We sell pool equipment online to owners of private pools, and want a corded robotic pool cleaner under our own name. It goes out by parcel carrier, and most returns in this trade are for leaks, jams and worn parts.

1. Volume: 40,000 a year.
2. It cleans floor, walls and waterline of pools up to 12 m by 6 m and 0.4 to 5 m deep, in a cycle of no more than 3 hours.
3. It runs from our existing poolside supply: 29 V DC, 180 W, with the only switch. The supply stands 3 m back from the middle of a long side. The cable must reach every corner and must not twist up as the robot turns.
4. It filters at least 13 cubic metres an hour and holds at least 2.5 litres of debris. The owner empties it from above, without tools and without turning it over.
5. Ready for use, it is no more than 500 mm long, 480 mm wide and 550 mm high, and weighs no more than 12.5 kg without its cable.
6. It is lifted from the pool by hand while still full of water: a pull of 200 N, also when it is gripped off centre. The water then drains by itself.
7. All electrical parts are IP68 at 5 m. Everything else withstands chlorinated or salt water and years of sun.
8. Packed, it survives a drop of 0.8 m on any face.
9. Owners replace worn parts at home with a cross-head screwdriver.
10. If something jams it, it stops by itself and is not damaged.

The maker is an appliance firm with assembly lines and a toolroom. Its suppliers do sheet metal, turning and milling, die casting, plastics and rubber moulding, extrusion, springs, foam conversion, wire harnesses and circuit boards.

---

**What the pool asks for**

The brief sets three load cases that pull against each other. On the floor and walls the robot must weigh almost nothing. At the pool's edge it is full of water, and someone pulls on it with 200 N, perhaps at one corner. At 5 m its electrics see 49 kPa. I aim for about 0.6 kg in water, with the centre of buoyancy some 40 mm above the centre of mass, so that it rights itself.

The shallow end limits the height: with the outlet at 275 mm, 0.4 m of water leaves 125 mm above it.

**Where the heavy things go**

Motors, pump and their housing weigh about 3.6 kg and displace some 2.3 litres. One large filter in the middle would push them about 88 mm to one end. With 40 mm of righting height on 11 kg, the robot would then lean by 1.3 × 88 / (11 × 40) = 0.26, or about 15 degrees nose down. So the motor unit sits in the middle and a filter stands at each end, each under its own lid.

Separate pods for three motors and a board would need several wet cable joints. I put everything in one box of glass-filled PBT, 260 by 76 mm, with a pressed NBR gasket under 14 screws. Only the supply cable comes in. Each shaft leaves through two sprung lip seals with grease between them.

**Driving and steering**

Two gearmotors, one a side, steer by speed difference, so no steering mechanism sits in the grit. Each must turn a front and a rear brush, 356 mm apart. The pulley is 206 mm from either axle; with gears of 60 mm that means about three idlers per corner. One toothed TPU track, 25 mm wide, does it instead and also climbs over ledges.

A track running straight from pulley to brushes would wrap the pulley by only 57 degrees, under three teeth. Two rollers press it down and raise the wrap to 157 degrees, about seven of the 16 teeth. I leave out a tensioner. The track is moulded 1.2 % short, for about 50 N of preload, and the coned rollers tighten it as they are pushed on.

Rated torque is 2.5 N·m, or 2.5 / 0.027 = 93 N in the track. Through the 19-tooth wheels that gives 2.5 × 19/16 / 0.044 = 67 N a side at the brushes' foam rings. The robot weighs 6 N in water, so grip is the limit, not torque. A stainless hexagon pin couples each shaft to its acetal pulley, which runs in the chassis wall and in a 6804 bearing.

At 80 rpm the track runs at 13.6 m/min and the 88 mm rings at 18.6. Under the flat of the chassis the track's lugs reach the floor as well as the rings do, so one of the two always slips a little. I accept that wear for the sake of a simple drive.

A gear on each pulley also turns a soft silicone brush under the belly. Ratios of 20:28 and 33:14 give 135 rpm, twice the main brushes.

**Moving the water**

An upright pump motor turns a 65 mm propeller in a short duct. Its pitch of 56 mm at 2,800 rpm would move 2.6 m/s × 33 cm² = 31 m³/h without slip or back pressure. I estimate 14 to 17.5 m³/h through the filters. About 14 % of the pumped water slips past clean filters and 23 % past loaded ones, because the lids have no gaskets and rely on laps closing to 0.1 or 0.2 mm.

The same jet holds the robot on a wall. At 18.6 m³/h pumped, with loaded filters, thrust is 5.2 kg/s × 1.55 m/s = 8 N. To carry 6 N the rings need a friction coefficient of 0.75. That is why they are PVA sponge, which grips wet tile, and it is still the thinnest margin in the design. On a wall the righting couple also lifts the tail, by up to 11 × 9.81 × 0.04 = 4.3 N·m against 8 × 0.178 = 1.4 from the jet. The handle's swing lowers this; by how much must be worked out, and foam moved lower if need be.

Water enters two floor slots, passes limp silicone valves that keep debris in, and crosses pleated panels outward. Each filter holds about 36 × 263 × 180 mm less its valve, or 1.5 litres.

**Lifting it out**

The handle carries foam floats, so it stands up in water. Its 18 mm pins lie in slots of the deck, and sprung catches hold them on a 9 degree diagonal. A nib on each pin overlaps the slot's wall by 2.2 mm, so a pull on one float cannot draw the pin out. The bar reaches down into each leg with a U-section tenon. At 200 N on one float I estimate 28 MPa at the tenon's root and 33 in the leg cover, against a yield strength of about 45 for ASA. Two rubber discs in the floor drop open to drain the body.

**Materials and moulds**

At 40,000 a year, a one-minute cycle keeps a single mould busy for about 670 hours, so nearly everything is injection moulded. Most walls are 2 to 3.6 mm, drafted 0.5 degrees or more. The large outer shells are ASA, for the sun; the chassis is ABS. Gears, pulleys and rollers are acetal, the filters' frames and caps PP for their spring clips, the guards clear polycarbonate. The few metal pieces that we make are 316 bar, tube and wire, cut, bored or coiled.

I buy the motors, seals, bearings, plugs, filter medium and cable swivel. One stainless screw, 4.2 × 16 with a cross head, does 51 of the joints.

**Power and cable**

All three motors at their ratings draw 5.5 A × 29 V = 160 W. Stalls could ask for more, so the board limits each motor's current, and its processor slows them to stay under 6.2 A. It cuts a drive whose Hall pulses stop. Inside the box, headers of different series or pitch keep leads of different kinds from being swapped.

The cable's boot has a flange trapped under deck and clasp, so the plug takes no pull. A sealed slip ring behind the robot lets out the twist.

**Building and servicing it**

The motor unit is closed first, then screwed into the chassis with the belly brush. The deck follows, then cable, outlet cover, filters and lids. Brush rollers snap into hooks that open down and outward. Drives, tracks and side plates go on from the sides, and the handle last.

An owner takes four screws out of a side plate, lifts off the clear cover, and pulls off rollers and track. With both plates and both tracks off, the brushes snap out by hand.

**Check against the brief**

- Cycle: 13.6 m/min × 0.32 m × 180 min is about 780 m², three times the 252 m² of the largest, deepest pool. Real coverage, and grip on the wall and at the waterline, are to be tested.
- Cable: the far corner needs 3 + 8.5 + 5 = 16.5 m, and there are 17 m beyond the swivel. Reach: met. Whether the swivel turns before the cable twists up is to be tested.
- Supply: met at rated load, 160 W of 180. At a stall it depends on the processor, to be tested.
- Flow: to be tested, with the cable's voltage drop, which slows the pump. Debris: 3 litres against 2.5, met. Emptying from above without tools: met, as latches and clips open by finger.
- Size and mass: 447 × 430 × 482 mm and 11 kg. Width, height and mass: met, against 480 mm, 550 mm and 12.5 kg. Length: missed. It is within the limit with the handle up, as it works, but out of the water the handle falls onto a lid and reaches past that end, which makes the robot about 520 mm long. Before release its legs must be shortened until it reaches 25 mm less far where it then comes to rest, higher on the lid: 520 − 25 = 495 mm. The legs' length has to be worked out together with the angle at which the handle then rests, and with the righting height, as the floats will sit lower in the water.
- Draining: to be tested. Lifting: missed when it hangs by one float. The leg cover's margin of 45 / 33 = 1.4 is too thin for a handle that ages in the sun, as the full robot could fall on someone's feet. Before release, tenon and leg cover need thicker sections that keep both under 22 MPa, about half the yield strength, at the cost of some weight. These sections have to be worked out for the shorter legs, which are stiffer and so draw more of the bending to the tenon. The model still has the longer legs and the thinner tenon and leg cover. The new handle is then to be tested, above all by one float.
- IP68: missed at the pump's shaft. At 2,800 rpm handbooks allow standard lip seals about 20 kPa, not 49, so it needs pressure-rated seals before release. The other seals, chlorine, salt and sun: to be tested. The gearmotors have no heat path out of their plastic box; they run mostly below their rating, and the board slows everything at 70 °C. How warm they get in a full cycle is still to be worked out.
- Parcel drop: to be tested, once carton and cushions are designed. The handle folds onto a lid, which brings the packed height down to about 320 mm, or 330 with the shorter legs, as the floats then lie higher.
- Home repair: a cross-head screwdriver is the only tool needed for brushes, tracks and filters. Whether owners can pull the clear cover off its pressed bearing, work the tight track on and off by hand, and pull the pressed end caps from a brush to change its foam rings, is to be tested. How they replace worn shaft seals, deep in the motor unit, remains to be settled.
- Jams: the board is meant to cut drives and pump; that and damage are to be tested. At the current limit the track pulls 6 / 0.027 = 222 N. If the far brush is jammed, both strands at the near wheel are tight, and its hook takes about 440 N. I have estimated the hooks only for the 100 N of preload, so they must be recalculated for 440 N before this test sets the final current limit.
- Cost: not costed.

design.py (build123d, millimetres) builds the pieces and their assembly, and ends with product, the parts list, where each made piece names the folder of its shop programs. Its other words: bodies: what moves as one, the first standing still; joins: how the copies of a body hold; joints: a tree, each at 0 in the pose drawn; stops: copies that meet at the end of a range; couples: gears, screws, belts and cables; rolls: how it runs on the floor; springs: their two ends; cables: drawn only; order: each copy with the way it comes from, and how far; show: about six seconds of the product at work; along: threaded on before the wire is fixed; limbs: a latch, tab or flap that bends as part of its piece; yearly: how many are made in a year; spec: the ratings, loads, sizes and flows of such a product; drives: what moves each axis. Part 1 of 4:

FILE: design.py
"""Corded, tracked pool cleaner. x runs across the robot, y is travel, z is up.

Pieces that turn about x are drawn about their own z, with z = 0 at the robot's centre plane.
"""
import math
from functools import cache

from build123d import *


# Mouldings
WALL, THICK_WALL, RIB = 2.5, 3, 1.6
DRAFT, LEAST_DRAFT = 0.6, 0.5
SLOPE, LEAST_SLOPE = (math.tan(math.radians(angle)) for angle in (DRAFT, LEAST_DRAFT))
SHUT_OFF = 3  # the lean of edges and steps along which a mould's halves shut on each other
SHUT_SLOPE = math.tan(math.radians(SHUT_OFF))
CORNER_R, THICK_CORNER_R, ROOT_R = WALL / 2, THICK_WALL / 2, RIB / 2  # inside corners between walls, and at the roots of ribs and bosses
GATE_RELIEF = 0.8  # room in a piece for the vestige of its neighbour's gate
PLAY = 0.25  # a side, in running fits
PRESS = 0.1  # on the diameter
SEAM = 0.4
LAP, LAP_GAP = 4, 0.1  # where pieces close on each other to keep the pump from drawing water past the filters
SEAL_PRESS = 0.2  # a lip seal's rubber case is so much over its bore, which has the nominal size (DIN 3760)
PILOT, SCREW_CLEAR, SCREW_BOSS, SCREW_WELL = 3.45, 4.6, 9, 9  # for ST4.2 screws
SMALL_PILOT, SMALL_CLEAR, SMALL_BOSS = 2.4, 3.2, 6.5  # for ST2.9 screws

# Flooded, it weighs about 0.6 kg in water, and its centre of buoyancy lies 40 mm above its centre of mass.

# Axes
SIDES = (1, -1)
AXLE_Y, AXLE_Z = 178, 44
PULLEY_Z = 147
ROLLER_Y, ROLLER_Z, ROLLER_D = 68, 127, 54
PIVOT_Z, HANDLE_SKEW, HANDLE_SWING = 213, 9, 92.5
HINGE_Y, HINGE_Z, LID_SWING = 148, 92, 40

# Track
TRACK_X0, TRACK_X1 = 172, 197
TRACK_PITCH, TRACK_BAND, TRACK_TOOTH, TRACK_LUG = 10.6, 3.5, 3, 7
TRACK_PULL = 1.1  # unstretched, it lies so deep in pulley, rollers and wheels: 1.2 % short, which gives about 50 N of preload in TPU 95 A
WHEEL_TEETH, PULLEY_TEETH = 19, 16
WHEEL_R, PULLEY_R = (teeth * TRACK_PITCH / math.tau for teeth in (WHEEL_TEETH, PULLEY_TEETH))
SKID_Y, SKID_R = 110, 40  # where the shelf curves up, so that the teeth run onto it

# Gears of the active brush: 19/16 x 20/28 x 33/14 = 2.0 times the main brushes
COARSE, DRIVE_TEETH, BIG_TEETH = 3, 20, 28
FINE, SMALL_TEETH, PINION_TEETH = 2, 33, 14
GEAR_Z = PULLEY_Z - COARSE * (DRIVE_TEETH + BIG_TEETH) / 2
ACTIVE_Z = GEAR_Z - FINE * (SMALL_TEETH + PINION_TEETH) / 2
FINE_X0, FINE_X1, COARSE_X0, COARSE_X1, GEAR_X1 = 153, 162, 163, 171, 194
GEAR_POST_D, GEAR_POST_X1, COLLAR_D, COLLAR_X1 = 24, 203, 43, 199
ROLLER_POST_D, ROLLER_X0, ROLLER_CONE = 38, 169, 6
STUB_D = 81  # the big gear's teeth are cut back to this where the track passes
JOURNAL_D, JOURNAL_X0, DRIVE_HEX, GEAR_HEX = 26, 147, 19, 27
BEARING_ID, BEARING_OD, BEARING_W, BEARING_X0 = 20, 32, 7, 192  # 6804
FLANGE_X0, FLANGE_X1, WHEEL_FLANGE_D, PULLEY_FLANGE_D = 197.5, 200, 73, 59

# Main brushes
BRUSH_D, FINS, PADDLE_PITCH = 88, 12, 13
FIN_REACH = 1.3  # the long fins stand so far out of the climbing rings, and the floor bends them
CORE_D, CORE_X0, CORE_X1, RING_BORE = 50, 4, 162, 51
DRIVE_RIBS, DRIVE_RIB_H = 8, 2  # on the core, bedded in the climbing ring
INNER_SKIN_X, RING_X, OUTER_SKIN_X = (6, 98), (98, 129), (129, 162)
TUBE_D, TUBE_WALL, TUBE_X1 = 16, 1, 196
NOTCH_ANGLE = 25  # from straight down, outward
KEY_W, KEY_X0, WHEEL_X0, WHEEL_BORE = 7, 152, 148, 49

# Active brush
ACTIVE_D, ACTIVE_FINS, ACTIVE_X = 60, 6, (7, 131.7)  # the floor bends its fins by 2 mm
ACTIVE_HEX, ACTIVE_JOURNAL, ACTIVE_SHAFT_X = 10, 17, (2.5, 159)
HOLDER_XS, HOLDER_W, HOLDER_SCREW_Y, HOLDER_Z, PINION_SLOT = (-138, 0, 138), 12, 20, 42, 17

# Chassis
SIDE_X, END_Y, FLOOR_Z, RIM_Z, CROWN_Z = 152, 124, 13.5, 100, 182
FLOOR_TOP = FLOOR_Z + THICK_WALL
CHASSIS_RIM = ((END_Y - 1, RIM_Z), (98, 156), (40, 168), (28, CROWN_Z))
HOOK_X0, HOOK_X1, HOOK_TOP, HOOK_BOTTOM, HOOK_Y1 = 201, 205, 71, 20, 204
HOOK_BRACE = ((HOOK_X0 + 0.5, END_Y + 1), (HOOK_X0 + 0.5, 140.8), (190, 140.8), (176, END_Y + 1))  # plan of the hollow brace at each hook's root
HOOK_RIB, HOOK_BARB = 2, 0.4
CHANNEL_Y, CHANNEL_Z = 32, 59
VENT_X, VENT_D, FLOOD_R, FLOOD_D = 50, 3, 17.5, 5  # let the air out of channel and brushes
INLET_X, INLET_Y, INLET_L, INLET_W, INLET_Z = 58, 88, 130, 20, 34
DRAIN_X, DRAIN_Y, DRAIN_D, DISC_D, STUD_D = -78, 84, 58, 72, 6
END_BOSS_Y, END_BOSS_Z, DECK_SCREW_XS, GUARD_SCREW_XS = 132.5, 80, (-105, -35, 35, 105), (-70, 70)
FOAM_Y, FOAM_X0, FOAM_X1 = (62, 110), SIDE_X + 3, 198
GUIDE_X, GUIDE_Z, GUIDE_PLAY = 126, 46, 0.5  # ribs that steer each filter onto its inlet

# Body: rows of (y, half width at the foot, x and z of the crease, z at the centre, depth of the lid's scoop)
SKIN = ((0, 167, 143, 265, 275, 9), (23, 167, 143, 265, 275, 9), (46, 167, 143, 264, 274, 9), (73, 167, 141, 260, 271, 9),
        (100, 167, 138, 248, 262, 8), (126, 167, 136, 227, 243, 6), (150, 164, 136, 200, 218, 3), (172, 156, 137, 171, 191, 1),
        (190, 147, 137, 144, 165, 0.3), (208, 138, 134, 114, 136, 0.3))
SKIN_FOOT, CREASE_R, SCOOP_X, SCOOP_RAMP = 70, 9, 40, 12
DECK_Y, SKIRT_Z, SKIRT_Y, SILL_X = 45, 84, 139, 152.5
BAY_WALL_YS = (END_Y - 0.8, END_Y + 3.3)  # the faces of a filter bay's outer wall at its foot
LID_EDGE = ((139.6, 116), (96, 173, 28), (DECK_Y + 1, 177, 8), (DECK_Y - 0.3, 300))
NOSE_FOOT, NOSE_ANGLE = (143, 85), 46
BEAD, BEAD_FOOT, BEAD_ANGLE = 2.5, (139, 115), 33
CELL_COLUMNS, CELL_ROWS, CELL_PITCH, CELL_START, LATTICE_DEPTH, LATTICE_FLANGE = 17, 3, (20.5, 21), 16, 8, 2.4
CELL_R = 1
CELL_FIELD = ((160, CELL_START), (151, 43), (137, 70, 12), (50, 81, 200), (0, 82.3))
HINGE_LUG, HINGE_PIN, HINGE_TIP, HINGE_BARB, LUG_W, FORK_W = 12, 6, 5, 0.35, 6, 6
FORK_BORES = (HINGE_TIP + PLAY, HINGE_PIN + PLAY)
LUG_X, LATTICE_CREST = 5.5 * CELL_PITCH[0], LATTICE_DEPTH + 7  # on a rib of the lattice
HINGE_X = LUG_X - LUG_W / 2 - PLAY
FORK_XS = (HINGE_X - FORK_W, HINGE_X + LUG_W + 2 * PLAY)
LATCH_X, LATCH_Y, LATCH_SCREW, LATCH_SEAT_Z, LATCH_PRESS = 29, (55, 95), (18, 106), 239, 6
LATCH_T, LATCH_ROOM = 2, 2.3  # the room before the paddle, which swings forward as it is pressed
LATCH_HOOK = ((42.25, 256.5, ROOT_R), (42.35, 259.3), (40.8, 259.3), (34.5, 250.2), (37.2, 250.2), (41, 254.5))
LATCH_PATH = ((41, 255.5), (57.5, 255.5), (58.8, 262.5), (93, 256), (94.5, LATCH_SEAT_Z - LATCH_T / 2), (113, LATCH_SEAT_Z - LATCH_T / 2))
OUTLET_X, OUTLET_D, OUTLET_SCREW_X, OUTLET_LIP_Z, OUTLET_END_Z, GRILLE_Z = (-67, 58), 64, 56, 257.5, 266, 270.5
OUTLET_EAR, GRILLE_RINGS, GRILLE_BAR = 23, (38, 51), 2.4
SHELF_Z, DUCT_D, DUCT_Z = 244, 67, 213
CABLE_X, CABLE_D, RELIEF_NECK = -67, 10, 19
ANCHOR_D, ANCHOR_H, CLASP_Z, CLASP_T, CLASP_SCREW = 30, 6, 253.3, 4, (-59, 32)  # the boot's flange under deck and clasp takes the cable's pull
PLUG_WINDOW = (-39.5, 16.5)
RELIEF_R, RELIEF_BEND, RELIEF_HEADING, RELIEF_Z = 35, 75, -35, 274
BRACKET_X, BRACKET_Z, PIVOT_D = 166, 246, 18
CATCH_X0, BUTTON_X0, CATCH_X1, CATCH_Y, CATCH_TRAVEL, CATCH_FOOT_Z = 143, 150, 160.5, 17, 10.5, 198
TOOTH_Y, TOOTH_Z, RECESS_Z = 15.5, PIVOT_Z + 1, BRACKET_Z - 15  # the tooth stands above the pin's centre, so that no pull cams it down
WAIST_Y = 10.5  # behind its tooth the catch leaves room for the pin's nib
SPRING_X, SPRING_Z, SPRING_D, SPRING_WIRE, SPRING_FREE, PEG_D, PEG_L = 153.5, TOOTH_Z - WALL, 8, 0.7, 37, 5.8, 5
GUARD_X, GUARD_R, GUARD_END = 165, 47.5, 28

# Side plates: half outlines of the rim and of the flat face
PLATE_X0, PLATE_X1, EAR_X = 202.5, 214, 208
PLATE_RIM = ((217, 12, 30), (217, 77, 32), (36, 95, 26), (29, 175, 28))
PLATE_FACE = ((192, 30, 10), (192, 50, 9), (24, 77, 34), (17, 153, 16))
PLATE_SCREW_Y, PLATE_SCREW_Z, PLATE_SEAT_X, EAR_SEAT_X = 135, 48, 210, 172
PLATE_SLOT_YS = (42, 110)
HOOD_X0, HOOD_WALL, HOOD_Z, HOOD_ROLLER_D, HOOD_PULLEY_D = 167.5, 2, 100, 66, 80
SPIGOT_D, SPIGOT_RELIEF, HOOD_HOLE_D = ROLLER_POST_D - 4.7, 0.8, SCREW_WELL + 5.5  # the side plate's wells pass the hood's holes with 0.75 a side

# Handle: x along its pivot, z up from it
LEG_X0, LEG_SEAM_X, LEG_LOW_X, LEG_X1, LEG_Y = 180, 190, 198, 206, 16.5
LEG_STEP, LEG_SCREW_Z, PIVOT_X0, COLLAR_END, ARM_X0 = (56, 74), 172, 150, 170.1, 100
NIB_X1, NIB_Y, NIB_Z = 156.3, 4, 11.5  # on top of each pin, behind the slot's wall, so that no side load draws the pin out
NIB_TURN = 75  # leaning so far, with the catch pressed, a leg passes its slot
CHANNEL_X0, ARM_KNEE_X, ELBOW_R = 166, LEG_SEAM_X - 3.3, 26
TENON_Y, TENON_Z = 13.5, 140
BAR_Z, GRIP_Z, FLOAT_X0, FLOAT_Y, FLOAT_Z = 181, 214, 68, 75, 267
FLOAT_SIDE = ((FLOAT_Y + 3, FLOAT_Z - 21, 19), (FLOAT_Y - 6, FLOAT_Z, 8))
GUSSET_Y, GUSSET_L = (12.6, 14.9), 60
FLOAT_END, FLOAT_MOUTH, FLOAT_JOINT_X, DIMPLE_D, TONGUE_Z, FLOAT_ROUND = 3.6, 59, 180, 30, FLOAT_Z - 10, 3

# Motor unit
O_RING_BORE, O_RING_CORD, GLAND_D, GLAND_H = 4, 1, 6.4, 0.8  # under the head of each screw that enters the box
BOX_X, BOX_Y, BOX_WALL, BOX_Z0, BOX_Z1, BOX_FLANGE = 130, 38, 3.6, 78, 189, 12.4
BOX_SEAT, BOX_SEAT_Z = (100, 20), CHANNEL_Z + THICK_WALL
RIM_SCREWS = [(x, s * (BOX_Y + 7.5)) for x in (-125, -63, 0, 63, 125) for s in (-1, 1)] + [(s * (BOX_X + 7.5), y) for s in (-1, 1) for y in (-33, 33)]
GASKET_W, GASKET_H, GROOVE_W, GROOVE_H = 2.4, 2.5, 3.6, 2
MOTOR_FACE_X, MOTOR_FLANGE, MOTOR_HOLES, MOTOR_D, MOTOR_L = 124, 56, 44, 52, 88
MOTOR_PILOT_D, MOTOR_PILOT_L, FOOT_X, FOOT_Y = 14, 4, MOTOR_FACE_X - 1.2, 10
SHAFT_D, SHAFT_FLATS, SHAFT_X1, PIN_X = 10, 7, 148, (138.5, COARSE_X1 - 0.3)
PIN_BORE, PIN_BORE_X, PIN_SINK, PIN_PLAY = 13, 151.5, 10.6, 0.1
# Each shaft leaves through two lip seals with grease between them; bores and shaft ends are chamfered, and the flats end in ramps of 30 degrees.
DRIVE_SEAL, DRIVE_SEAL_X, PUMP_SEAL, PUMP_SEAL_Z, SEAL_LEAD = (20, 4), 128.5, (18, 5), 5, 1
PUMP_D, PUMP_L, PUMP_HOLES, PUMP_SHAFT = 60, 74, 32, 8
PUMP_NOSE_D, PUMP_NOSE_L, PUMP_NOSE_FLANGE = 30, PUMP_SEAL_Z + 2 * PUMP_SEAL[1] + SEAL_LEAD, (37, 3)
PUMP_RING_CORD, PUMP_GLAND_D, PUMP_GLAND_H = 2, 35.4, 1.5  # for an O-ring 30 x 2
IMPELLER_D, IMPELLER_Z, IMPELLER_H, IMPELLER_PITCH, BLADES, BLADE_ANGLE = 65, 213, 21, 56, 3, 100
SOCKET_X, SOCKET_D, SOCKET_FLAT, SOCKET_TOP, PLUG_D, PLUG_Z, PLUG_TAIL = -114, 13, 5.5, 196, 21, 217, 15
BOX_TOP, MOTOR_SEAT_X, PUMP_TIP, SACHET_X = BOX_Z1 + 4, BOX_X + 0.3, IMPELLER_Z + IMPELLER_H - 3 - BOX_Z1, 100
MOTOR_SCREWS = [(i * MOTOR_HOLES / 2, PULLEY_Z + j * MOTOR_HOLES / 2) for i in SIDES for j in SIDES]
PUMP_SCREWS = [(i * PUMP_HOLES / 2, j * PUMP_HOLES / 2) for i in SIDES for j in SIDES]
BOARD_L, BOARD_W, BOARD_T, BOARD_Z, BOARD_HOLES = 150, 58, 1.6, 90, (69, 23)
# All headers stand in the well between the gearmotors, where a hand reaches them from above.
BOARD_PLUGS = {"supply": (-28, 21), "pump": (28, 21), "left drive": (-28, -21), "right drive": (28, -21), "left hall": (-15, -21), "right hall": (15, -21)}

# Filters
FILTER_X, FILTER_Y, FILTER_Z0, FILTER_Z1, FILTER_WALL, FILTER_GRIP_Z = 135, 32, 23, 205, 2.2, 240
PANEL_X, PANEL_H, PANEL_T, PLEATS = 130, 179, 11, 21
FILTER_FOOT = (FILTER_X - (FILTER_Z1 - FILTER_Z0) * LEAST_SLOPE, FILTER_Y - (FILTER_Z1 - FILTER_Z0) * LEAST_SLOPE)
WINDOW_XS, CHIMNEY_Z, VALVE_Z, VALVE_WALL = (-84, 0, 84), 46, 96, 1.3
FILTER_GATE_X, FILTER_GATE_W = WINDOW_XS[2] / 2, 10  # the frame is gated over a mullion, where the cap's skirt is relieved
CAP_PLAY, CAP_SKIRT, CAP_WALL = 0.3, 8, 1.8
CLIP_Y, CLIP_SLOT, CLIP_Z, CLIP_BARB, CLIP_BEND = 18.5, 8, FILTER_Z1 - 25, 2, 6  # the cap's two spring clips
CLIP_X = FILTER_X + CAP_PLAY
CLIP_PATH = ((CLIP_X, FILTER_Z1), (CLIP_X + 0.3, CLIP_Z - 4), (CLIP_X + 6, CLIP_Z - 14))  # its inner face, flared for a finger
# Suction draws each bay's outer wall inward, away from the lid: it leans on pads of the filter's cap, and the cap on two horns of the motor box's cover
HORN_X, HORN_LEAD, HORN_PAD_W, WALL_PAD_X, WALL_PAD_W, PAD_RAMP, PAD_PLAY = 40, (3, 6), 8, 95, 2, 5, 0.2
PAD_Y = BAY_WALL_YS[0] + (FILTER_Z1 - RIM_Z) * LEAST_SLOPE - PAD_PLAY - INLET_Y
HORN_Y = INLET_Y - PAD_Y - PAD_PLAY

SWIVEL_AT, SWIVEL_D, SWIVEL_L = (-130, 262, 16), 32, 110

DECK_TOP = SKIN[0][4]
NOSE = Plane((0, *NOSE_FOOT), x_dir=(1, 0, 0), z_dir=(0, -math.sin(math.radians(NOSE_ANGLE)), math.cos(math.radians(NOSE_ANGLE))))


# Sketches and features

def level(z):
    """Sketch plane for (x, y)."""
    return Plane.XY.offset(z)


def across(x):
    """Sketch plane for (y, z)."""
    return Plane.YZ.offset(x)


def along(y):
    """Sketch plane for (x, z); its depth runs toward -y."""
    return Plane.XZ.offset(-y)


def polar(r, angle, a=0, b=0):
    return a + r * math.cos(math.radians(angle)), b + r * math.sin(math.radians(angle))


def outline(*corners):
    """A face through corners (a, b), or (a, b, radius) where they are rounded."""
    points, turns, edges = [Vector(*c[:2]) for c in corners], [], []
    for k, (corner, p) in enumerate(zip(corners, points)):
        back, on = (points[k - 1] - p).normalized(), (points[(k + 1) % len(points)] - p).normalized()
        r, half = corner[2] if len(corner) > 2 else 0, math.radians(back.get_angle(on)) / 2
        turns.append((p + back * (r / math.tan(half)), p + (back + on).normalized() * (r / math.sin(half) - r), p + on * (r / math.tan(half))) if r else (p,))
    for turn, following in zip(turns, turns[1:] + turns[:1]):
        if len(turn) == 3:
            edges.append(Edge.make_three_point_arc(*turn))
        if (turn[-1] - following[0]).length > 1e-6:
            edges.append(Edge.make_line(turn[-1], following[0]))
    return Face(Wire(edges))


def whole(*half):
    """The corners of an outline that is symmetric about a = 0, from those of its right half."""
    return (*half, *((-c[0], *c[1:]) for c in reversed(half) if c[0]))


def inset(corners, by):
    """The corners of an anticlockwise outline, moved inward."""
    points, moved = [Vector(*c[:2]) for c in corners], []
    for k, (corner, p) in enumerate(zip(corners, points)):
        a, b = (p - points[k - 1]).normalized(), (points[(k + 1) % len(points)] - p).normalized()
        q = p + Vector(-a.Y - b.Y, a.X + b.X) * (by / (1 + a.dot(b)))
        moved.append((q.X, q.Y, max(corner[2] - math.copysign(1, a.cross(b).Z) * by, 0.5)) if len(corner) > 2 else (q.X, q.Y))
    return moved


def rect(a0, a1, b0, b1, r=0):
    return outline((a0, b0, r), (a1, b0, r), (a1, b1, r), (a0, b1, r))


def oblong(a, b, r=0, at=(0, 0)):
    """A rectangle of half sizes a and b."""
    return rect(at[0] - a, at[0] + a, at[1] - b, at[1] + b, r)


def disc(d, a=0, b=0):
    return Face(Wire.make_circle(d / 2, Plane((a, b, 0))))


def ring(outer, inner, a=0, b=0):
    return disc(outer, a, b) - disc(inner, a, b)


def hexagon(flats):
    return outline(*(polar(flats / math.sqrt(3), 60 * k) for k in range(6)))


def round_pattern(shape, count, start=0):
    return [shape.rotate(Axis.Z, start + 360 * k / count) for k in range(count)]


def prism(plane, sketch, depth, taper=DRAFT, r=0):
    """The sketch extruded from the plane, its walls leaning inward by the taper, and its far edges rounded by r."""
    solids = []
    for face in [f for s in (sketch if isinstance(sketch, list) else [sketch]) for f in s.faces()]:
        solid = Solid.extrude(face, (0, 0, depth))
        if taper:
            walls = [f for f in solid.faces() if abs(f.normal_at().Z) < 0.5]
            solid = solid.draft(walls, Plane.XY, math.copysign(1, depth) * taper)
        if r:
            solid = solid.fillet(r, solid.faces().sort_by(Axis.Z)[-1 if depth > 0 else 0].edges())
        solids.append(solid.moved(plane.location))
    return solids


def mirrored(solids, twin):
    """With their images: "x" on the other side, "y" at the other end, "o" half a turn about z."""
    for way in twin:
        solids = solids + [s.rotate(Axis.Z, 180) if way == "o" else s.mirror(Plane.YZ if way == "x" else Plane.XZ) for s in solids]
    return solids


def pad(plane, sketch, depth, taper=DRAFT, twin="", mode=Mode.ADD, r=0):
    """A drafted extrusion, added to the piece that is being built."""
    add(mirrored(prism(plane, sketch, depth, taper, r), twin), mode=mode)


def pocket(plane, sketch, depth, taper=DRAFT, twin="", r=0):
    """A drafted extrusion, cut from the piece that is being built; it is widest at the plane."""
    pad(plane, sketch, depth, taper, twin, Mode.SUBTRACT, r)


def inside_edges(body, x=(0, 300), y=(0, 300), z=(0, 300)):
    """The edges at which two faces meet in a sharp inside corner, and whose middles lie within the ranges, on either side and at either end."""
    within = lambda edge: edge.length > 0.01 and all(low <= abs(v) <= high for v, (low, high) in zip(edge @ 0.5, (x, y, z)))
    normals = {(edge, edge.is_forward): face.normal_at(edge @ 0.5) for face in body.faces() for edge in face.edges() if within(edge)}
    turn = lambda edge: normals[edge, True].cross(normals.get((edge, False), Vector())).dot(edge % 0.5)
    return ShapeList(edge for edge, forward in normals if forward and turn(edge) < -0.5)


def near(v, by=0.5):
    return v - by, v + by


def rounded(face, r):
    return face.fillet_2d(r, face.vertices())


def lathe(*profile, mode=Mode.ADD):
    """The profile (radius, z), revolved about z."""
    revolve(Plane.XZ * outline(*profile), Axis.Z, mode=mode)


def blend(*sections):
    """A ruled solid through (plane, corners) sections."""
    return Solid.make_loft([(plane * outline(*corners)).outer_wire() for plane, corners in sections], ruled=True)


def gear_outline(module, teeth, addendum=1.0, backlash=0.5):
    """Involute teeth of 20 degrees, the first on the a axis; each flank is an arc through three of its points."""
    pitch, edges = module * teeth / 2, []
    base, tip, root = pitch * math.cos(math.radians(20)), pitch + addendum * module, pitch - (addendum + 0.25) * module
    involute = lambda r: math.tan(math.acos(min(base / r, 1))) - math.acos(min(base / r, 1))
    half = lambda r: math.degrees((math.pi * module - backlash) / (4 * pitch) + involute(pitch) - involute(r))
    for k in range(teeth):
        mid, step = 360 * k / teeth, 360 / teeth
        rise, fall = ([polar(r, mid + s * half(r)) for r in (root, pitch, tip)] for s in (-1, 1))
        edges += [Edge.make_three_point_arc(*rise), Edge.make_line(rise[2], fall[2]), Edge.make_three_point_arc(*fall[::-1]),
                  Edge.make_line(fall[0], polar(root, mid + step - half(root)))]
    return Face(Wire(edges))


def sprocket_outline(pitch_r, teeth):
    """A wheel for the track's inner teeth, the first groove on the a axis."""
    top, edges = pitch_r - TRACK_BAND / 2 - 0.05, []
    root = top - TRACK_TOOTH - 0.3
    mouth, floor, step = math.degrees(3.1 / top), math.degrees(2.1 / root), 360 / teeth
    for mid in (step * k for k in range(teeth)):
        groove = [polar(top, mid - mouth), polar(root, mid - floor), polar(root, mid + floor), polar(top, mid + mouth)]
        edges += [Edge.make_line(a, b) for a, b in zip(groove, groove[1:])]
        edges.append(Edge.make_three_point_arc(groove[-1], polar(top, mid + step / 2), polar(top, mid + step - mouth)))
    return Face(Wire(edges))


# The skin that deck, outlet cover and lids are cut from

def skin_section(y, foot, crease_x, crease_z, top, scoop):
    """Two flanks, two rounded creases and a crowned top."""
    at = lambda x, z: Vector(x, y, z)
    rise, corner = crease_z - SKIN_FOOT, at(crease_x, crease_z)
    flank = [at(foot - 0.02 * rise * k / 3, SKIN_FOOT + rise * k / 3) for k in range(3)]
    flank.append(corner + (flank[2] - corner).normalized() * CREASE_R)
    crown = lambda x: top - (top - crease_z) * (x / crease_x) ** 2
    lean = lambda a, b: at((a + b) / 2, top - (top - crease_z) * a * b / crease_x ** 2)
    shoulder, brink, sunk = crease_x - CREASE_R, SCOOP_X + SCOOP_RAMP, Vector(0, 0, scoop)
    curves = [flank, [flank[3], corner, at(shoulder, crown(shoulder))]]
    if scoop:
        high, low = at(brink, crown(brink)), at(SCOOP_X, crown(SCOOP_X)) - sunk
        curves += [[curves[1][2], lean(shoulder, brink), high], [high, lean(brink, brink - 8), lean(SCOOP_X, SCOOP_X + 8) - sunk, low]]
        middle = [low, lean(SCOOP_X, -SCOOP_X) - sunk]
    else:
        middle = [curves[1][2], lean(shoulder, -shoulder)]
    flip = lambda p: at(-p.X, p.Z)
    curves += [[*middle, flip(middle[0])], *([flip(p) for p in c[::-1]] for c in curves[::-1])]
    return Wire([*(Edge.make_bezier(*c) for c in curves), Edge.make_line(flip(flank[0]), flank[0])])


def skin_rows(wall, lid):
    rows = []
    for k, (y, foot, crease_x, crease_z, top, scoop) in enumerate(SKIN):
        before, after = SKIN[max(k - 1, 0)], SKIN[min(k + 1, len(SKIN) - 1)]
        deep = lambda i: wall * math.hypot(1, (after[i] - before[i]) / (after[0] - before[0]))
        rows.append((y, foot - deep(1), crease_x - 1.15 * deep(1), crease_z - 0.9 * deep(3), top - deep(4), scoop * lid))
    return rows


@cache
def skin(wall=0.0, lid=False):
    """The body's outer shape, less a wall: from end to end, or one end with the lid's scoop."""
    rows = skin_rows(wall, lid)
    if not lid:
        rows = [(-row[0], *row[1:]) for row in rows[:0:-1]] + rows
    return Solid.make_loft([skin_section(*row) for row in rows])


def through(*corners):
    """All that lies within an outline in (y, z), from side to side."""
    return prism(across(-250), outline(*corners), 500, 0)[0]


def under(foot, angle):
    """All that lies under a plane that rises toward the end from its foot."""
    low, high = polar(-60, angle, *foot), polar(140, angle, *foot)
    return through(low, (low[0], 0), (high[0], 0), high)


# Covers

def lid_side():
    """All that lies over the lid's rim."""
    return through(NOSE_FOOT, polar(130, NOSE_ANGLE, *NOSE_FOOT), (240, 300), *LID_EDGE[::-1])


def latch_window():
    return prism(level(DECK_TOP), rect(-LATCH_X, LATCH_X, *LATCH_Y, 6), -28)[0]


def collar_side():
    """All that lies over the foot of the latch's collar, whose ends slope up to the skin."""
    foot = LATCH_HOOK[0][1] + 2 * LAP_GAP
    return through((DECK_Y, foot), (LATCH_Y[0] + 8, foot), (LATCH_Y[0] + 12, DECK_TOP), (DECK_Y, DECK_TOP))


@cache
def make_lid():
    with BuildPart() as lid:
        add(skin(0, True))
        add(skin(-BEAD, True) & under(BEAD_FOOT, BEAD_ANGLE))
        add(lid_side(), mode=Mode.INTERSECT)
        add(skin(WALL, True), mode=Mode.SUBTRACT)
        add(skin(0.6, True) & under((BEAD_FOOT[0], BEAD_FOOT[1] - 4), BEAD_ANGLE), mode=Mode.SUBTRACT)
        # Bosses for the latch, and ribs that hold the filter down
        inside = prism(level(LATCH_SEAT_Z), disc(SMALL_BOSS, *LATCH_SCREW), 20, -DRAFT)
        inside += prism(level(FILTER_GRIP_Z + 0.5), rect(90, 91.3, 78, 98), 30, -DRAFT)
        # A collar before the latch's window closes on the latch's tongue
        collar = prism(level(LATCH_HOOK[0][1]), rect(-LATCH_X - RIB, LATCH_X + RIB, LATCH_Y[0] - RIB, LATCH_Y[0] + 24, 6 + RIB), 15, -DRAFT)[0] & collar_side()
        add([s & skin(WALL / 2, True) for s in (*mirrored(inside, "x"), collar)])
        pocket(level(LATCH_SEAT_Z), disc(SMALL_PILOT, *LATCH_SCREW), 8.5, LEAST_DRAFT, "x")
        add(latch_window(), mode=Mode.SUBTRACT)
    return lid.part


@cache
def make_lid_lattice():
    """Its flange lies in the rebate of the lid's nose, and it carries the hinge lugs; z points into the robot."""
    hinge = NOSE.to_local_coords(Vector(0, HINGE_Y, HINGE_Z))
    cells = [((i - CELL_COLUMNS // 2) * CELL_PITCH[0], CELL_START + 1 + (j + 0.5) * CELL_PITCH[1]) for j in range(CELL_ROWS) for i in range(CELL_COLUMNS)]
    field = whole(*CELL_FIELD)
    with BuildPart() as lattice:
        pad(level(1), rect(-175, 175, CELL_START, 100), LATTICE_FLANGE, 0)
        add(skin(0.65, True).moved(NOSE.location.inverse()), mode=Mode.INTERSECT)
        pad(level(1 + LATTICE_FLANGE), outline(*field), LATTICE_DEPTH - 1 - LATTICE_FLANGE, 1)
        wells = Compound(prism(level(1), [oblong(9.2, 9.5, 3, at) for at in cells], LATTICE_DEPTH - 3, 4, CELL_R))
        add(wells & prism(level(0), outline(*inset(field, 1.2)), LATTICE_DEPTH - 2, 4, ROOT_R)[0], mode=Mode.SUBTRACT)
        vents = [oblong(6.5, 4.5, 2, at) for at in cells]
        pocket(level(LATTICE_DEPTH - 2), [vent for vent in vents if not (vent - outline(*inset(field, 2.2))).faces()], 2, 0)
        # Each lug runs on as a rib up the inner face, and a rib along the lower edge ties the two
        crest = LATTICE_CREST
        web = outline((hinge.Y + 3, hinge.Z - 3), (CELL_START + 1, 1), (CELL_START + 1, LATTICE_DEPTH - 1), (CELL_START + 12, LATTICE_DEPTH - 1), (CELL_START + 12, crest),
                      (CELL_START + 4, crest), (hinge.Y + 1, hinge.Z + 4.5))
        add(mirrored([hinge_lug(level(hinge.Z), LUG_X - LUG_W / 2, LUG_X + LUG_W / 2, hinge.Y, hinge.Z, web, HINGE_PIN + PLAY)], "x"))
        spine = prism(across(LUG_X - 3), outline((CELL_START + 11, LATTICE_DEPTH - 1), (CELL_START + 56, LATTICE_DEPTH - 1), (CELL_START + 56, LATTICE_DEPTH + 1.5), (CELL_START + 11, crest)), 6, 0)[0]
        add(mirrored([spine & prism(level(LATTICE_DEPTH - 1), oblong(1.7, 100, at=(LUG_X, 0)), 10, 1)[0]], "x"))
        pad(level(LATTICE_DEPTH - 1), rect(-145, 145, CELL_START + 0.3, CELL_START + 2.9), crest + 1 - LATTICE_DEPTH, 1)
    return lattice.part


def latch_face(by):
    """The latch's strip seen from the side, with the inside of each bend rounded: its top face, or its underside."""
    face = inset([(10, LATCH_PATH[0][1]), *LATCH_PATH[1:-1], (140, LATCH_PATH[-1][1]), (140, 300), (10, 300)], by)[:len(LATCH_PATH)]
    hollow = (1, 4) if by > 0 else (2, 3)
    return [(*corner, LATCH_T / 2) if k in hollow else corner for k, corner in enumerate(face)]


@cache
def make_lid_latch():
    """A paddle on a springy riser. Pressing it drops the hook from behind the outlet cover's lip; the hook's nose ducks under the lip when the lid is shut."""
    half, tail = LATCH_X - 0.3, LATCH_PATH[-1][0]
    with BuildPart() as latch:
        pad(across(-half), outline(*LATCH_HOOK, *latch_face(-LATCH_T / 2)[1:], *latch_face(LATCH_T / 2)[:0:-1]), 2 * half, 0)
        pad(across(-18), outline((68, 260.5), (72, 260), (70.6, 263.6, 0.6), (69, 263.6, 0.6)), 36, 0)
        pad(level(LATCH_SEAT_Z - LATCH_T), rect(-half, half, LATCH_Y[0] + LATCH_ROOM, LATCH_Y[1] - 0.2, 5.7) + rect(-22.5, 22.5, 30, tail, 2), 30, mode=Mode.INTERSECT)
        pocket(level(DECK_TOP), disc(OUTLET_D + 9), -30)
        pocket(level(LATCH_SEAT_Z), disc(SMALL_CLEAR, *LATCH_SCREW), -3, 0, "x")
    return latch.part


def deck_rim():
    """A flank's rim, a seam away from the lid; under the hinge's axis it leans in."""
    rim = inset([(LID_EDGE[0][0], 60), *LID_EDGE, (0, 300), (0, 60)], SEAM)[1:5]
    return [(SKIRT_Y + 0.45 - (HINGE_Z - SKIRT_Z) * SHUT_SLOPE, SKIRT_Z), (SKIRT_Y + 0.45, HINGE_Z), *rim]


def deck_side():
    """All that lies under the deck's rim."""
    return through(*whole(*deck_rim()))


def between_ties():
    """All that lies between the leaning ends of a sill."""
    return prism(level(SKIRT_Z - 1), oblong(SILL_X, 250), 240, -SHUT_OFF)[0]


def outlet_plan(half_width, gap=0):
    """The outlet cover's seam, with an ear round its screw."""
    return rect(OUTLET_X[0] + gap, OUTLET_X[1] - gap, -half_width, half_width) + disc(OUTLET_EAR - 2 * gap, OUTLET_SCREW_X)


def shelf_room():
    """The room of the outlet cover; under the cover, the outer edges of its end walls lean in."""
    rise, (x0, x1) = OUTLET_END_Z + 0.5 - SHELF_Z, OUTLET_X
    wedges = [outline((x - side * rise * (SHUT_SLOPE - SLOPE), SHELF_Z), (x + side * 2, SHELF_Z), (x + side * (rise * SLOPE + SHUT_SLOPE), SHELF_Z + rise + 1))
              for side, x in ((-1, x0), (1, x1))]
    gussets = Compound(prism(along(70), wedges, 40, 0)) & prism(level(SHELF_Z), rect(-100, 100, DECK_Y - 5.5, 80), 35, 1)[0]
    return prism(level(SHELF_Z + 35), outlet_plan(60, -35 * SLOPE), -35, r=CORNER_R)[0] - mirrored(gussets.solids(), "y")


def wheel_arches():
    rollers = [disc(59, s * ROLLER_Y, ROLLER_Z) for s in SIDES] + [rect(-ROLLER_Y - 29.5, ROLLER_Y + 29.5, 70, ROLLER_Z), rect(-ROLLER_Y, ROLLER_Y, 70, PULLEY_Z)]
    return prism(across(150), disc(71, 0, PULLEY_Z) + rollers, 50, -DRAFT)


def bracket_pockets():
    """The slot, at either end of which the handle's pin aims at the robot's centre; ribbed pockets; a recess for the catch's button; a step round the pulley."""
    reach = lambda x: x * math.tan(math.radians(HANDLE_SKEW)) + PIVOT_D / 2 + 0.4
    ends = [(x, reach(x), PIVOT_D / 2 + PLAY + (x - 155) * SLOPE) for x in (155, BRACKET_X + 1)]
    slot = blend(*((across(x), whole((y, PIVOT_Z - h, h), (y, PIVOT_Z + h, h))) for x, y, h in ends))
    ribbed = [rect(y, y + 4, PIVOT_Z + 12, BRACKET_Z - drop) for y, drop in ((20, 3), (25.4, 3), (30.8, 3), (36.2, 5))]
    ribbed.append(rect(33, 40.3, PIVOT_Z - 10.2, PIVOT_Z + 10.4) - disc(PIVOT_D + 4.2, 26.3, PIVOT_Z))
    recess = blend(*((across(x), whole((y, z), (y, BRACKET_Z + 1))) for x, y, z in ((BRACKET_X - 6, CATCH_Y - 0.1, RECESS_Z + 0.3), (BRACKET_X + 1, CATCH_Y, RECESS_Z - 1.6))))
    hood_seat = prism(across(BRACKET_X), disc(HOOD_PULLEY_D - 2, 0, PULLEY_Z), -0.8)
    return [slot, recess, *hood_seat, *mirrored(prism(across(BRACKET_X), ribbed, -6.5) + prism(across(BRACKET_X), oblong(2.2, 2, at=(20, 192)), -1.5), "y")]


def plug_window():
    """Lets the cable's plug through the shelf, and the boot's flange in under the half socket."""
    x1, y = PLUG_WINDOW
    return prism(level(SHELF_Z - WALL - 1), rect(CABLE_X - ANCHOR_D, x1, -y, y, 3), CLASP_Z + WALL + 1 - SHELF_Z)[0]


def half_socket(side):
    """Half of the sleeve round the boot's neck: the deck's, or the clasp's."""
    sleeve = prism(level(CLASP_Z), disc(RELIEF_NECK + 6.4, CABLE_X), RELIEF_Z - CLASP_Z)[0]
    return sleeve & prism(level(CLASP_Z), oblong(20, 30, at=(CABLE_X + side * 20, 0)), 30, LEAST_DRAFT)[0]


def neck_room():
    return prism(level(RELIEF_Z), disc(RELIEF_NECK + 0.4, CABLE_X), CLASP_Z - RELIEF_Z, LEAST_DRAFT)[0]


def rim_band(inward, outward):
    """All that lies between two outlines beside a lid's rim, as far as the filter bay's wall."""
    edge = lambda by: outline(*inset([(LID_EDGE[0][0], 60), *LID_EDGE, (0, 300), (0, 60)], by))
    return prism(across(-250), (edge(-outward) - edge(inward)) & rect(20, END_Y, 110, 285), 500, 0)[0]


def lid_ledge():
    """Laps under a lid's rim on both sides of the outlet cover"""
    ledge = (rim_band(LAP - 0.2, LAP) & skin(WALL + LAP_GAP)) + (rim_band(LAP - 0.2, -SEAM) & skin(WALL / 2))
    return ledge - skin(WALL + 2.1) - shelf_room()


def bay_tie():
    """Joins the end of a filter bay's wall to the flank, with a radius on both sides: the handle's pull passes here"""
    tie = prism(level(RIM_Z), rect(SILL_X, 170, END_Y - 4, END_Y + 7), 46, 0)[0] - between_ties()
    for face, away in zip(BAY_WALL_YS, (-10, 10)):
        room = (prism(level(RIM_Z - 1), rect(SILL_X - 5, 175, *sorted((face, face + away))), 48, LEAST_DRAFT)[0] & skin(WALL - 0.1)).solid()
        tie -= room.fillet(THICK_CORNER_R, [e for e in room.edges() if e.length > 40 and e.center().X > SILL_X and abs(e.center().Y - face) < 1])
    return (tie & skin(WALL / 2) & deck_side()) + (tie & skin(WALL + LAP_GAP) & rim_band(LAP - 0.2, LAP))


def hinge_lug(plane, x0, x1, y, z, web, bore):
    """A ring on a web, its sides drafted both ways from the plane through its axis."""
    lug = prism(across(x0), disc(HINGE_LUG, y, z) + web - disc(bore, y, z), x1 - x0, 0)[0]
    up, down = (prism(plane, rect(x0, x1, y - 30, y + 30), depth, 1)[0] for depth in (15, -15))
    return lug & (up + down)


@cache
def make_deck():
    edge, block_z, shelf, sill_top = DECK_Y - 2, PIVOT_Z - PIVOT_D / 2 - 2.8, SHELF_Z - WALL, RIM_Z + THICK_WALL
    webs = rect(-138, 138, -edge + 1.4, edge - 1.4) - (oblong(140, edge - 3.2) - outlet_plan(edge, -WALL))
    baffle = prism(level(CROWN_Z - 10), rect(CATCH_X0 - 2, 170, 0.9 - edge, edge - 0.9) - rect(CATCH_X0 - 0.8, 175, 2.2 - edge, edge - 2.2, CORNER_R), 100, -LEAST_DRAFT)[0]
    baffle -= prism(level(BOX_TOP + 4.5), rect(120, CATCH_X0 + 0.4, -60, 60), -30, -DRAFT)
    sill = lambda r: through((END_Y, RIM_Z), (SKIRT_Y - 2.2, RIM_Z, r), (SKIRT_Y - 2, SKIRT_Z), (SKIRT_Y - 0.1, SKIRT_Z), (SKIRT_Y, HINGE_Z), (SKIRT_Y - 0.15, sill_top), (END_Y, sill_top))
    over_bosses = prism(level(RIM_Z), [oblong(3.5, 10, at=(x, END_BOSS_Y)) for x in DECK_SCREW_XS + GUARD_SCREW_XS], -2, -10)
    under_lid = next(row for row in skin_rows(WALL + 2 * LAP_GAP, True) if row[0] > END_Y)
    bay_wall = prism(level(RIM_Z), rect(-170, 170, *BAY_WALL_YS), 140, LEAST_DRAFT)[0] & Solid.extrude(Face(skin_section(END_Y - 1, *under_lid[1:])), (0, 6, 0))
    gusset = outline((SKIRT_Y - 1, HINGE_Z - 1), (HINGE_Y - 3, HINGE_Z - 1), (HINGE_Y - 3, HINGE_Z + 2), (SKIRT_Y - 1, RIM_Z + 1.5))
    fork = [hinge_lug(level(HINGE_Z), x, x + FORK_W, HINGE_Y, HINGE_Z, gusset, bore) for x, bore in zip(FORK_XS, FORK_BORES)]
    with BuildPart() as deck:
        # The arch, with a bracket for the handle on each side
        add(skin() & deck_side())
        pad(across(135), outline(*whole((edge + 0.9, 150), (edge, BRACKET_Z, 7))), BRACKET_X - 135, twin="x")
        add(skin(WALL), mode=Mode.SUBTRACT)
        hollow = prism(level(140), rect(130, BRACKET_X - 2.6, 2.2 - edge, edge - 2.2, 2), block_z - 140)
        hollow += prism(level(190), rect(130, 157, 3.2 - edge, edge - 3.2, 4), BRACKET_Z - 193, r=CORNER_R)
        add(mirrored(hollow + wheel_arches(), "x"), mode=Mode.SUBTRACT)
        # Webs, the shelf under the outlet cover, and baffles that guide the catches and shut the handle's slots off from the pump
        add(Compound(prism(level(shelf), webs, 35, -LEAST_DRAFT) + mirrored([baffle], "x")) & skin(WALL / 2))
        fillet(inside_edges(deck.part, x=(0, CATCH_X0 - 1), y=(0, edge - 3), z=(shelf, DECK_TOP)), CORNER_R)
        window = prism(level(block_z - 1), rect(BUTTON_X0 - 0.7, CATCH_X1 + 0.7, -CATCH_Y - 0.7, CATCH_Y + 0.7), BRACKET_Z + 1.2 - block_z, LEAST_DRAFT)
        add([*mirrored(bracket_pockets() + window, "x"), shelf_room()], mode=Mode.SUBTRACT)
        add(mirrored(lid_ledge().solids(), "y"))
        fillet(inside_edges(deck.part, x=(0, BUTTON_X0), y=near(edge - 1.1, 0.3), z=(CROWN_Z, DECK_TOP)), 1)
        # The pump's duct, bosses for the screws of cover and clasp, half of the cable's socket
        bosses = prism(level(shelf), disc(SCREW_BOSS, OUTLET_SCREW_X), -13.5) + mirrored(prism(level(shelf), disc(SCREW_BOSS, *CLASP_SCREW), CLASP_Z - shelf), "y")
        add(prism(level(shelf), disc(DUCT_D + 2 * WALL + 0.6), DUCT_Z - shelf) + bosses + [half_socket(-1)])
        fillet(inside_edges(deck.part, x=(0, OUTLET_SCREW_X + SCREW_BOSS), y=(0, edge - 4), z=near(shelf)), CORNER_R)
        pilots = prism(level(SHELF_Z), disc(PILOT, OUTLET_SCREW_X), -14, LEAST_DRAFT) + mirrored(prism(level(CLASP_Z), disc(PILOT, *CLASP_SCREW), shelf - CLASP_Z, LEAST_DRAFT), "y")
        add(prism(level(DUCT_Z), disc(DUCT_D + 0.7), SHELF_Z - DUCT_Z) + pilots + [neck_room(), plug_window()], mode=Mode.SUBTRACT)
        # At each end a sill on the chassis, the filter bay's outer wall tied to the flanks, screw wells and hinge forks
        cove = through((END_Y + 2, sill_top - 1), (END_Y + 5, sill_top - 1), (END_Y + 5, sill_top), (END_Y + 3.2, sill_top, THICK_CORNER_R), (END_Y + 3.2, sill_top + 2), (END_Y + 2, sill_top + 2))
        end = (sill(0) + (sill(CORNER_R) - over_bosses) + cove) & between_ties()
        wells = prism(level(sill_top), [disc(12.4, x, END_BOSS_Y) for x in DECK_SCREW_XS], 6)
        add(mirrored([end, bay_wall, *wells, *mirrored([bay_tie(), *fork], "x")], "o"))
        pocket(level(sill_top), [disc(SCREW_WELL, x, END_BOSS_Y) for x in DECK_SCREW_XS], 6, -DRAFT, "o")
        pocket(level(RIM_Z), [disc(SCREW_CLEAR, x, END_BOSS_Y) for x in DECK_SCREW_XS], THICK_WALL, 0, "o")
    return deck.part


def outlet_ends():
    """The cover's skirt is cut back at both ends, so that it can be tucked under the boot's flange and swung down"""
    return prism(level(OUTLET_LIP_Z), [rect(-100, CABLE_X + 20.3, -60, 60), rect(OUTLET_X[1] - 4.3, 100, -60, 60)], OUTLET_END_Z - OUTLET_LIP_Z, SHUT_OFF)


def hanging(d, x, foot, taper):
    """A post that hangs from the skin, with a radius at its root"""
    root = (prism(level(OUTLET_END_Z), disc(d + 2.8, x), 12, 0)[0] & skin(WALL / 2)) - skin(WALL - 0.1)
    post = (root + (prism(level(DECK_TOP - 2), disc(d, x), foot + 2 - DECK_TOP, taper)[0] & skin(WALL / 2 + 0.3))).solid()
    return post.fillet(1.1, inside_edges(post))

@cache
def make_outlet_cover():
    edge, thumb, (inner, outer) = DECK_Y - LAP_GAP / 2, rect(-34, 34, 34.6, 60, 7), GRILLE_RINGS
    spokes = lambda d0, d1, count, start: round_pattern(rect(d0 / 2, d1 / 2, -RIB / 2, RIB / 2), count, start)
    with BuildPart() as cover:
        pad(level(OUTLET_LIP_Z), outlet_plan(edge, 0.1), 25)
        add(skin(), mode=Mode.INTERSECT)
        room = prism(level(OUTLET_LIP_Z), outlet_plan(edge - 2.4, 2.3), 25)[0] & skin(WALL)
        add(room - mirrored(prism(level(263), rect(-36.3, 36.3, 32.4, 60, 9), 20, -DRAFT), "y") - prism(level(250), disc(RELIEF_NECK + 11, CABLE_X), 30, -DRAFT), mode=Mode.SUBTRACT)
        fillet(inside_edges(cover.part, z=(OUTLET_LIP_Z + 1, DECK_TOP)), 1)
        add(outlet_ends(), mode=Mode.SUBTRACT)
        pocket(level(OUTLET_LIP_Z), disc(RELIEF_NECK + 6.7, CABLE_X), 20, -DRAFT)
        add(hanging(OUTLET_D + 5.6, 0, SHELF_Z + 0.2, 1))
        pocket(level(265.5), thumb, 12, -3, "y")
        fillet(inside_edges(cover.part, x=(0, 35), y=(34, DECK_Y), z=near(265.5, 0.1)), ROOT_R)
        add([prism(level(GRILLE_Z), disc(OUTLET_D), depth, -DRAFT)[0] for depth in (8, -30)], mode=Mode.SUBTRACT)
        bars = [ring(d + GRILLE_BAR, d - GRILLE_BAR) for d in GRILLE_RINGS] + spokes(10, inner, 8, 22.5) + spokes(inner, outer, 4, 0) + spokes(outer, OUTLET_D + 2, 6, 30)
        pad(level(GRILLE_Z), [disc(14), *bars], 4.2, 1.5)
        add(hanging(SCREW_WELL + 4.5, OUTLET_SCREW_X, SHELF_Z, DRAFT))
        pocket(level(SHELF_Z + THICK_WALL), disc(SCREW_WELL - 0.4, OUTLET_SCREW_X), 30, -DRAFT)
        pocket(level(SHELF_Z), disc(SCREW_CLEAR, OUTLET_SCREW_X), THICK_WALL, 0)
    return cover.part


@cache
def make_cable_clasp():
    """The other half of the cable's socket, on a bridge that is screwed to the deck under the outlet cover"""
    x, y = CLASP_SCREW
    plan = outline((CABLE_X + 0.4, -y - 6, 2), (x + 6, -y - 6, 5), (CABLE_X + 21, -12, 9), (CABLE_X + 21, 12, 9), (x + 6, y + 6, 5), (CABLE_X + 0.4, y + 6, 2))
    with BuildPart() as clasp:
        pad(level(CLASP_Z), plan, CLASP_T)
        add(half_socket(1))
        add(neck_room(), mode=Mode.SUBTRACT)
        pocket(level(CLASP_Z + CLASP_T), disc(SCREW_CLEAR, x, y), -CLASP_T, twin="y")
    return clasp.part


@cache
def make_hinge_pin():
    """It lies loose in fork and lug, and its split tip snaps out behind the inner fork"""
    r, tip, step, grip = HINGE_PIN / 2, HINGE_TIP / 2, FORK_W + LUG_W + 2 * PLAY - 0.1, 2 * FORK_W + LUG_W + 3 * PLAY
    barb = FORK_BORES[0] / 2 + HINGE_BARB
    with BuildPart() as pin:
        lathe((0, -1.8), (r + 1.3, -1.8, 0.6), (r + 1.3, 0), (r, 0), (r, step), (tip, step), (tip, grip), (barb, grip), (barb, grip + 0.6), (tip - 0.5, grip + 3), (0, grip + 3))
        pocket(level(grip), [oblong(4, 1, at=(0, side * (tip + 0.2))) for side in SIDES], 3, 0)
        pocket(along(0), rect(-0.85, 0.85, grip - 5.7, grip + 5, 0.7), r + 1, -1, "y")
        pocket(along(r), rect(-0.9, 0.9, 0.5, step - 0.8, 0.7), r - 0.8, 2, "y")
    return pin.part


@cache
def make_brush_guard():
    """A curved strip over the brush, with a cheek at each end and a tab under the chassis's bosses."""
    foot = END_BOSS_Z - WALL
    sector = outline((AXLE_Y, AXLE_Z), *(polar(90, a, AXLE_Y, AXLE_Z) for a in (90 - GUARD_END, 105, 150))) & rect(END_Y, 230, foot, 110)
    section = (disc(2 * GUARD_R + 4, AXLE_Y, AXLE_Z) & sector) + rect(END_Y + 4.2, AXLE_Y - 25, foot, END_BOSS_Z)
    with BuildPart() as guard:
        pad(across(-GUARD_X - 1), section - disc(WHEEL_FLANGE_D + 3, AXLE_Y, AXLE_Z), 2 * GUARD_X + 2, 0)
        pad(level(foot), oblong(GUARD_X, 240), 20, mode=Mode.INTERSECT)
        add(prism(level(foot), oblong(GUARD_X - 2, 240), 20)[0] & prism(across(-170), disc(2 * GUARD_R, AXLE_Y, AXLE_Z), 340, 0)[0], mode=Mode.SUBTRACT)
        fillet(inside_edges(guard.part), 1)
        pocket(level(END_BOSS_Z), [disc(SCREW_CLEAR, x, END_BOSS_Y) for x in GUARD_SCREW_XS], -WALL, 0)
    return guard.part


def plate_openings():
    """Drain slots, and a notch under each axle."""
    notch = outline((AXLE_Y - 16.3, 5), (AXLE_Y + 14.3, 5), (AXLE_Y + 9.2, 19.3, 3.3), (AXLE_Y - 12.2, 19.3, 3.3))
    slots = prism(across(PLATE_X1), [oblong(6.3, 1.6, at=(y, 19)) for y in PLATE_SLOT_YS], -9, SHUT_OFF)
    return mirrored(slots + prism(across(PLATE_X1), notch, PLATE_X0 - PLATE_X1, SHUT_OFF), "y")


@cache
def make_side_plate():
    rim, face = whole(*PLATE_RIM), whole(*PLATE_FACE)
    ear = ((30, 84), (ROLLER_Y + 19, 84), (ROLLER_Y + 19, ROLLER_Z + 29, 17), (30, ROLLER_Z - 5))
    screws = [(PLATE_SCREW_Y, PLATE_SCREW_Z), (ROLLER_Y, ROLLER_Z)]
    with BuildPart() as plate:
        add(blend((across(PLATE_X0), rim), (across(PLATE_X0 + 3.5), inset(rim, 0.06)), (across(PLATE_X0 + 5.8), inset(rim, 3)), (across(PLATE_X1), face)))
        pad(across(PLATE_X0), outline(*ear), EAR_X - PLATE_X0, 12, "y")
        room = blend((across(PLATE_X0), inset(rim, 2.4)), (across(PLATE_X0 + 2.8), inset(rim, 2.7)), (across(PLATE_X0 + 3.7), inset(rim, 4.2)), (across(PLATE_X1 - WALL), inset(face, 0.6)))
        ribs = [rect(y - 0.7, y + 0.7, 10, 165) for y in (-112, -84, -56, -24, 24, 56, 84, 112)] + [rect(-112, 112, z - 0.7, z + 0.7) for z in (34, 56)]
        inside = prism(across(PLATE_X0 + 3), ribs, 8, -DRAFT) + mirrored(prism(across(PLATE_SEAT_X - 2), disc(SCREW_WELL + 4, *screws[0]), 5, -DRAFT), "y")
        cap_stops = mirrored(prism(across(HOOK_X1 + 3.5), ring(15, 12.2, AXLE_Y, AXLE_Z), 4, -DRAFT), "y")
        add(room - inside - cap_stops, mode=Mode.SUBTRACT)
        pad(across(PLATE_X1 - 2), ring(8.9, 5.3, AXLE_Y, AXLE_Z), HOOK_X0 + 4 - PLATE_X1, twin="y")  # a peg in each journal cap keeps the brush in its hook
        pocket(across(PLATE_X0), outline(*inset(ear, 3)) - disc(SCREW_WELL + 4, *screws[1]), 3, twin="y", r=CORNER_R)
        pad(across(PLATE_X1 - 2), ring(GEAR_POST_D + 4.4, GEAR_POST_D - 0.2, 0, GEAR_Z), COLLAR_X1 + 2.2 - PLATE_X1)
        fillet(inside_edges(plate.part, x=near(PLATE_X1 - WALL, 0.1)), ROOT_R)
        pad(across(PLATE_X0), disc(SCREW_WELL + 4, *screws[1]), EAR_SEAT_X - 2 - PLATE_X0, twin="y")
        for at, seat in zip(screws, (PLATE_SEAT_X, EAR_SEAT_X)):
            pocket(across(seat), disc(SCREW_WELL - 0.4, *at), PLATE_X1 - seat, -DRAFT, "y")
            pocket(across(seat), disc(SCREW_CLEAR, *at), -2, 0, "y")
        add(plate_openings(), mode=Mode.SUBTRACT)
    return plate.part


def hood_outline(wall):
    big, small = HOOD_PULLEY_D - 2 * wall, HOOD_ROLLER_D - 2 * wall
    return (disc(big, 0, PULLEY_Z) + [disc(small, s * ROLLER_Y, ROLLER_Z) for s in SIDES]
            + rect(-ROLLER_Y - small / 2, ROLLER_Y + small / 2, 70, ROLLER_Z) + rect(-ROLLER_Y, ROLLER_Y, 70, PULLEY_Z + 6 - wall))


def hood_underside():
    return prism(across(PLATE_X0), rect(-120, 120, 60, HOOD_Z), HOOD_X0 - PLATE_X0, SHUT_OFF)


@cache
def make_pulley_cover():
    """The clear hood over pulley and rollers; its socket takes the pulley's 6804 bearing."""
    inner = PLATE_X0 - HOOD_WALL
    spigots = lambda d: [disc(d, ROLLER_Y, ROLLER_Z), oblong(d / 2 - SPIGOT_RELIEF, d / 2, d / 2 - SPIGOT_RELIEF, (-ROLLER_Y, ROLLER_Z))]
    with BuildPart() as hood:
        pad(across(HOOD_X0), hood_outline(0), PLATE_X0 - HOOD_X0)
        pocket(across(HOOD_X0), hood_outline(HOOD_WALL), inner - HOOD_X0)
        pad(across(inner), disc(BEARING_OD + 5, 0, PULLEY_Z), BEARING_X0 - 0.5 - inner)
        pad(across(inner), disc(ROLLER_POST_D - 1, ROLLER_Y, ROLLER_Z), FLANGE_X0 - inner, twin="y")
        fillet(inside_edges(hood.part, z=(HOOD_Z - 2, 300)), HOOD_WALL / 2)
        add(hood_underside(), mode=Mode.SUBTRACT)
        seat = disc(BEARING_OD + 0.7) - round_pattern(disc(2, BEARING_OD / 2 + 1.02), 12)  # crush ribs
        pocket(across(BEARING_X0 - 0.5), seat.translate((0, PULLEY_Z)), BEARING_W + 0.5, LEAST_DRAFT)
        pocket(across(BEARING_X0), disc(BEARING_OD - 3, 0, PULLEY_Z), inner - BEARING_X0, 0)
        # Two spigots stand in the rollers' posts: the round one locates it, and the other, relieved along the line between them, only keeps it from turning
        pad(across(FLANGE_X0), spigots(SPIGOT_D), -3, 2)
        pocket(across(FLANGE_X0 - 3), spigots(SPIGOT_D - 3), inner + 3 - FLANGE_X0, r=HOOD_WALL / 2)
        pocket(across(PLATE_X0), disc(HOOD_HOLE_D, ROLLER_Y, ROLLER_Z), -HOOD_WALL, 0, "y")
    return hood.part


# Handle

FLOAT = whole((0, BAR_Z), (LEG_Y - 1.5, BAR_Z + 0.2), *FLOAT_SIDE, (0, FLOAT_Z + 0.7))
FLOAT_TOP = ((FLOAT_MOUTH + 7, TONGUE_Z), (FLOAT_MOUTH - 1, TONGUE_Z, CORNER_R), (FLOAT_MOUTH - 4, FLOAT_Z - 6.6, 5), (18, FLOAT_Z + 2, 90))
CAP = whole((13, BAR_Z + 11, 14), (FLOAT_Y - 4.5, FLOAT_Z - 20, 14), (FLOAT_MOUTH - 4, FLOAT_Z - 6.6, 10), FLOAT_TOP[-1])
CAP_FACE = whole((8, BAR_Z + 17, 7), (34, FLOAT_Z - 22, 14), (30, FLOAT_Z - 7, 5), (12, FLOAT_Z - 2, 30))
FLOAT_NOTCH = whole((34, FLOAT_Z - 32, 5), (FLOAT_MOUTH - 2, FLOAT_Z - 14, 5), (FLOAT_MOUTH - 1.5, 290))


def float_room():
    """Inside of one float, under the lips of its curled rims, and of half the grip, whose walls run on as gussets."""
    depth, lip = FLOAT_X0 + FLOAT_END - LEG_SEAM_X, TONGUE_Z + 1.2
    coved = [(*corner, 2.2 + CORNER_R) if corner[0] and len(corner) == 2 else corner for corner in FLOAT]
    inside = outline(*inset(coved, 2.2)) - rect(-FLOAT_MOUTH - 2, FLOAT_MOUTH + 2, lip, 300)
    trough = prism(across(LEG_SEAM_X), inside + rect(-FLOAT_MOUTH - 0.2, FLOAT_MOUTH + 0.2, 250, 300), depth, LEAST_DRAFT)
    grip = prism(across(FLOAT_X0 + FLOAT_END), rect(-12.6, 12.6, BAR_Z + 3.6, GRIP_Z - 2.6, 3), -FLOAT_X0 - FLOAT_END, LEAST_DRAFT)
    (y0, y1), root = GUSSET_Y, BAR_Z + 4.4
    gusset = outline((y0, BAR_Z), (y1 + 4, BAR_Z), (y1 + 4, root + 4), (y1, root, 1), (y1, GRIP_Z), (y0, GRIP_Z))
    gusset = prism(across(FLOAT_X0 + FLOAT_END), gusset, GUSSET_L, LEAST_DRAFT)[0]
    gusset &= prism(along(20), outline((FLOAT_X0, BAR_Z), (FLOAT_X0 + GUSSET_L, BAR_Z), (FLOAT_X0, GRIP_Z)), 40, 0)[0]
    return [trough[0] - mirrored([gusset], "y")] + grip + prism(across(FLOAT_X0 + FLOAT_END), outline(*FLOAT_NOTCH), -8)


def grip_root(section):
    """The radius with which the grip runs into a float's end wall: the robot's weight hangs here."""
    wall = FLOAT_X0 + 0.3
    root = (prism(across(wall), outline(*section), -5, 0)[0] + prism(across(wall), rect(-LEG_Y, LEG_Y, BAR_Z - 2, GRIP_Z + 2), 2, 0)).solid()
    return root.fillet(THICK_CORNER_R, inside_edges(root)) & prism(across(wall + 1), outline(*inset(FLOAT, FLOAT_ROUND - 0.5)), -4, 0)[0]
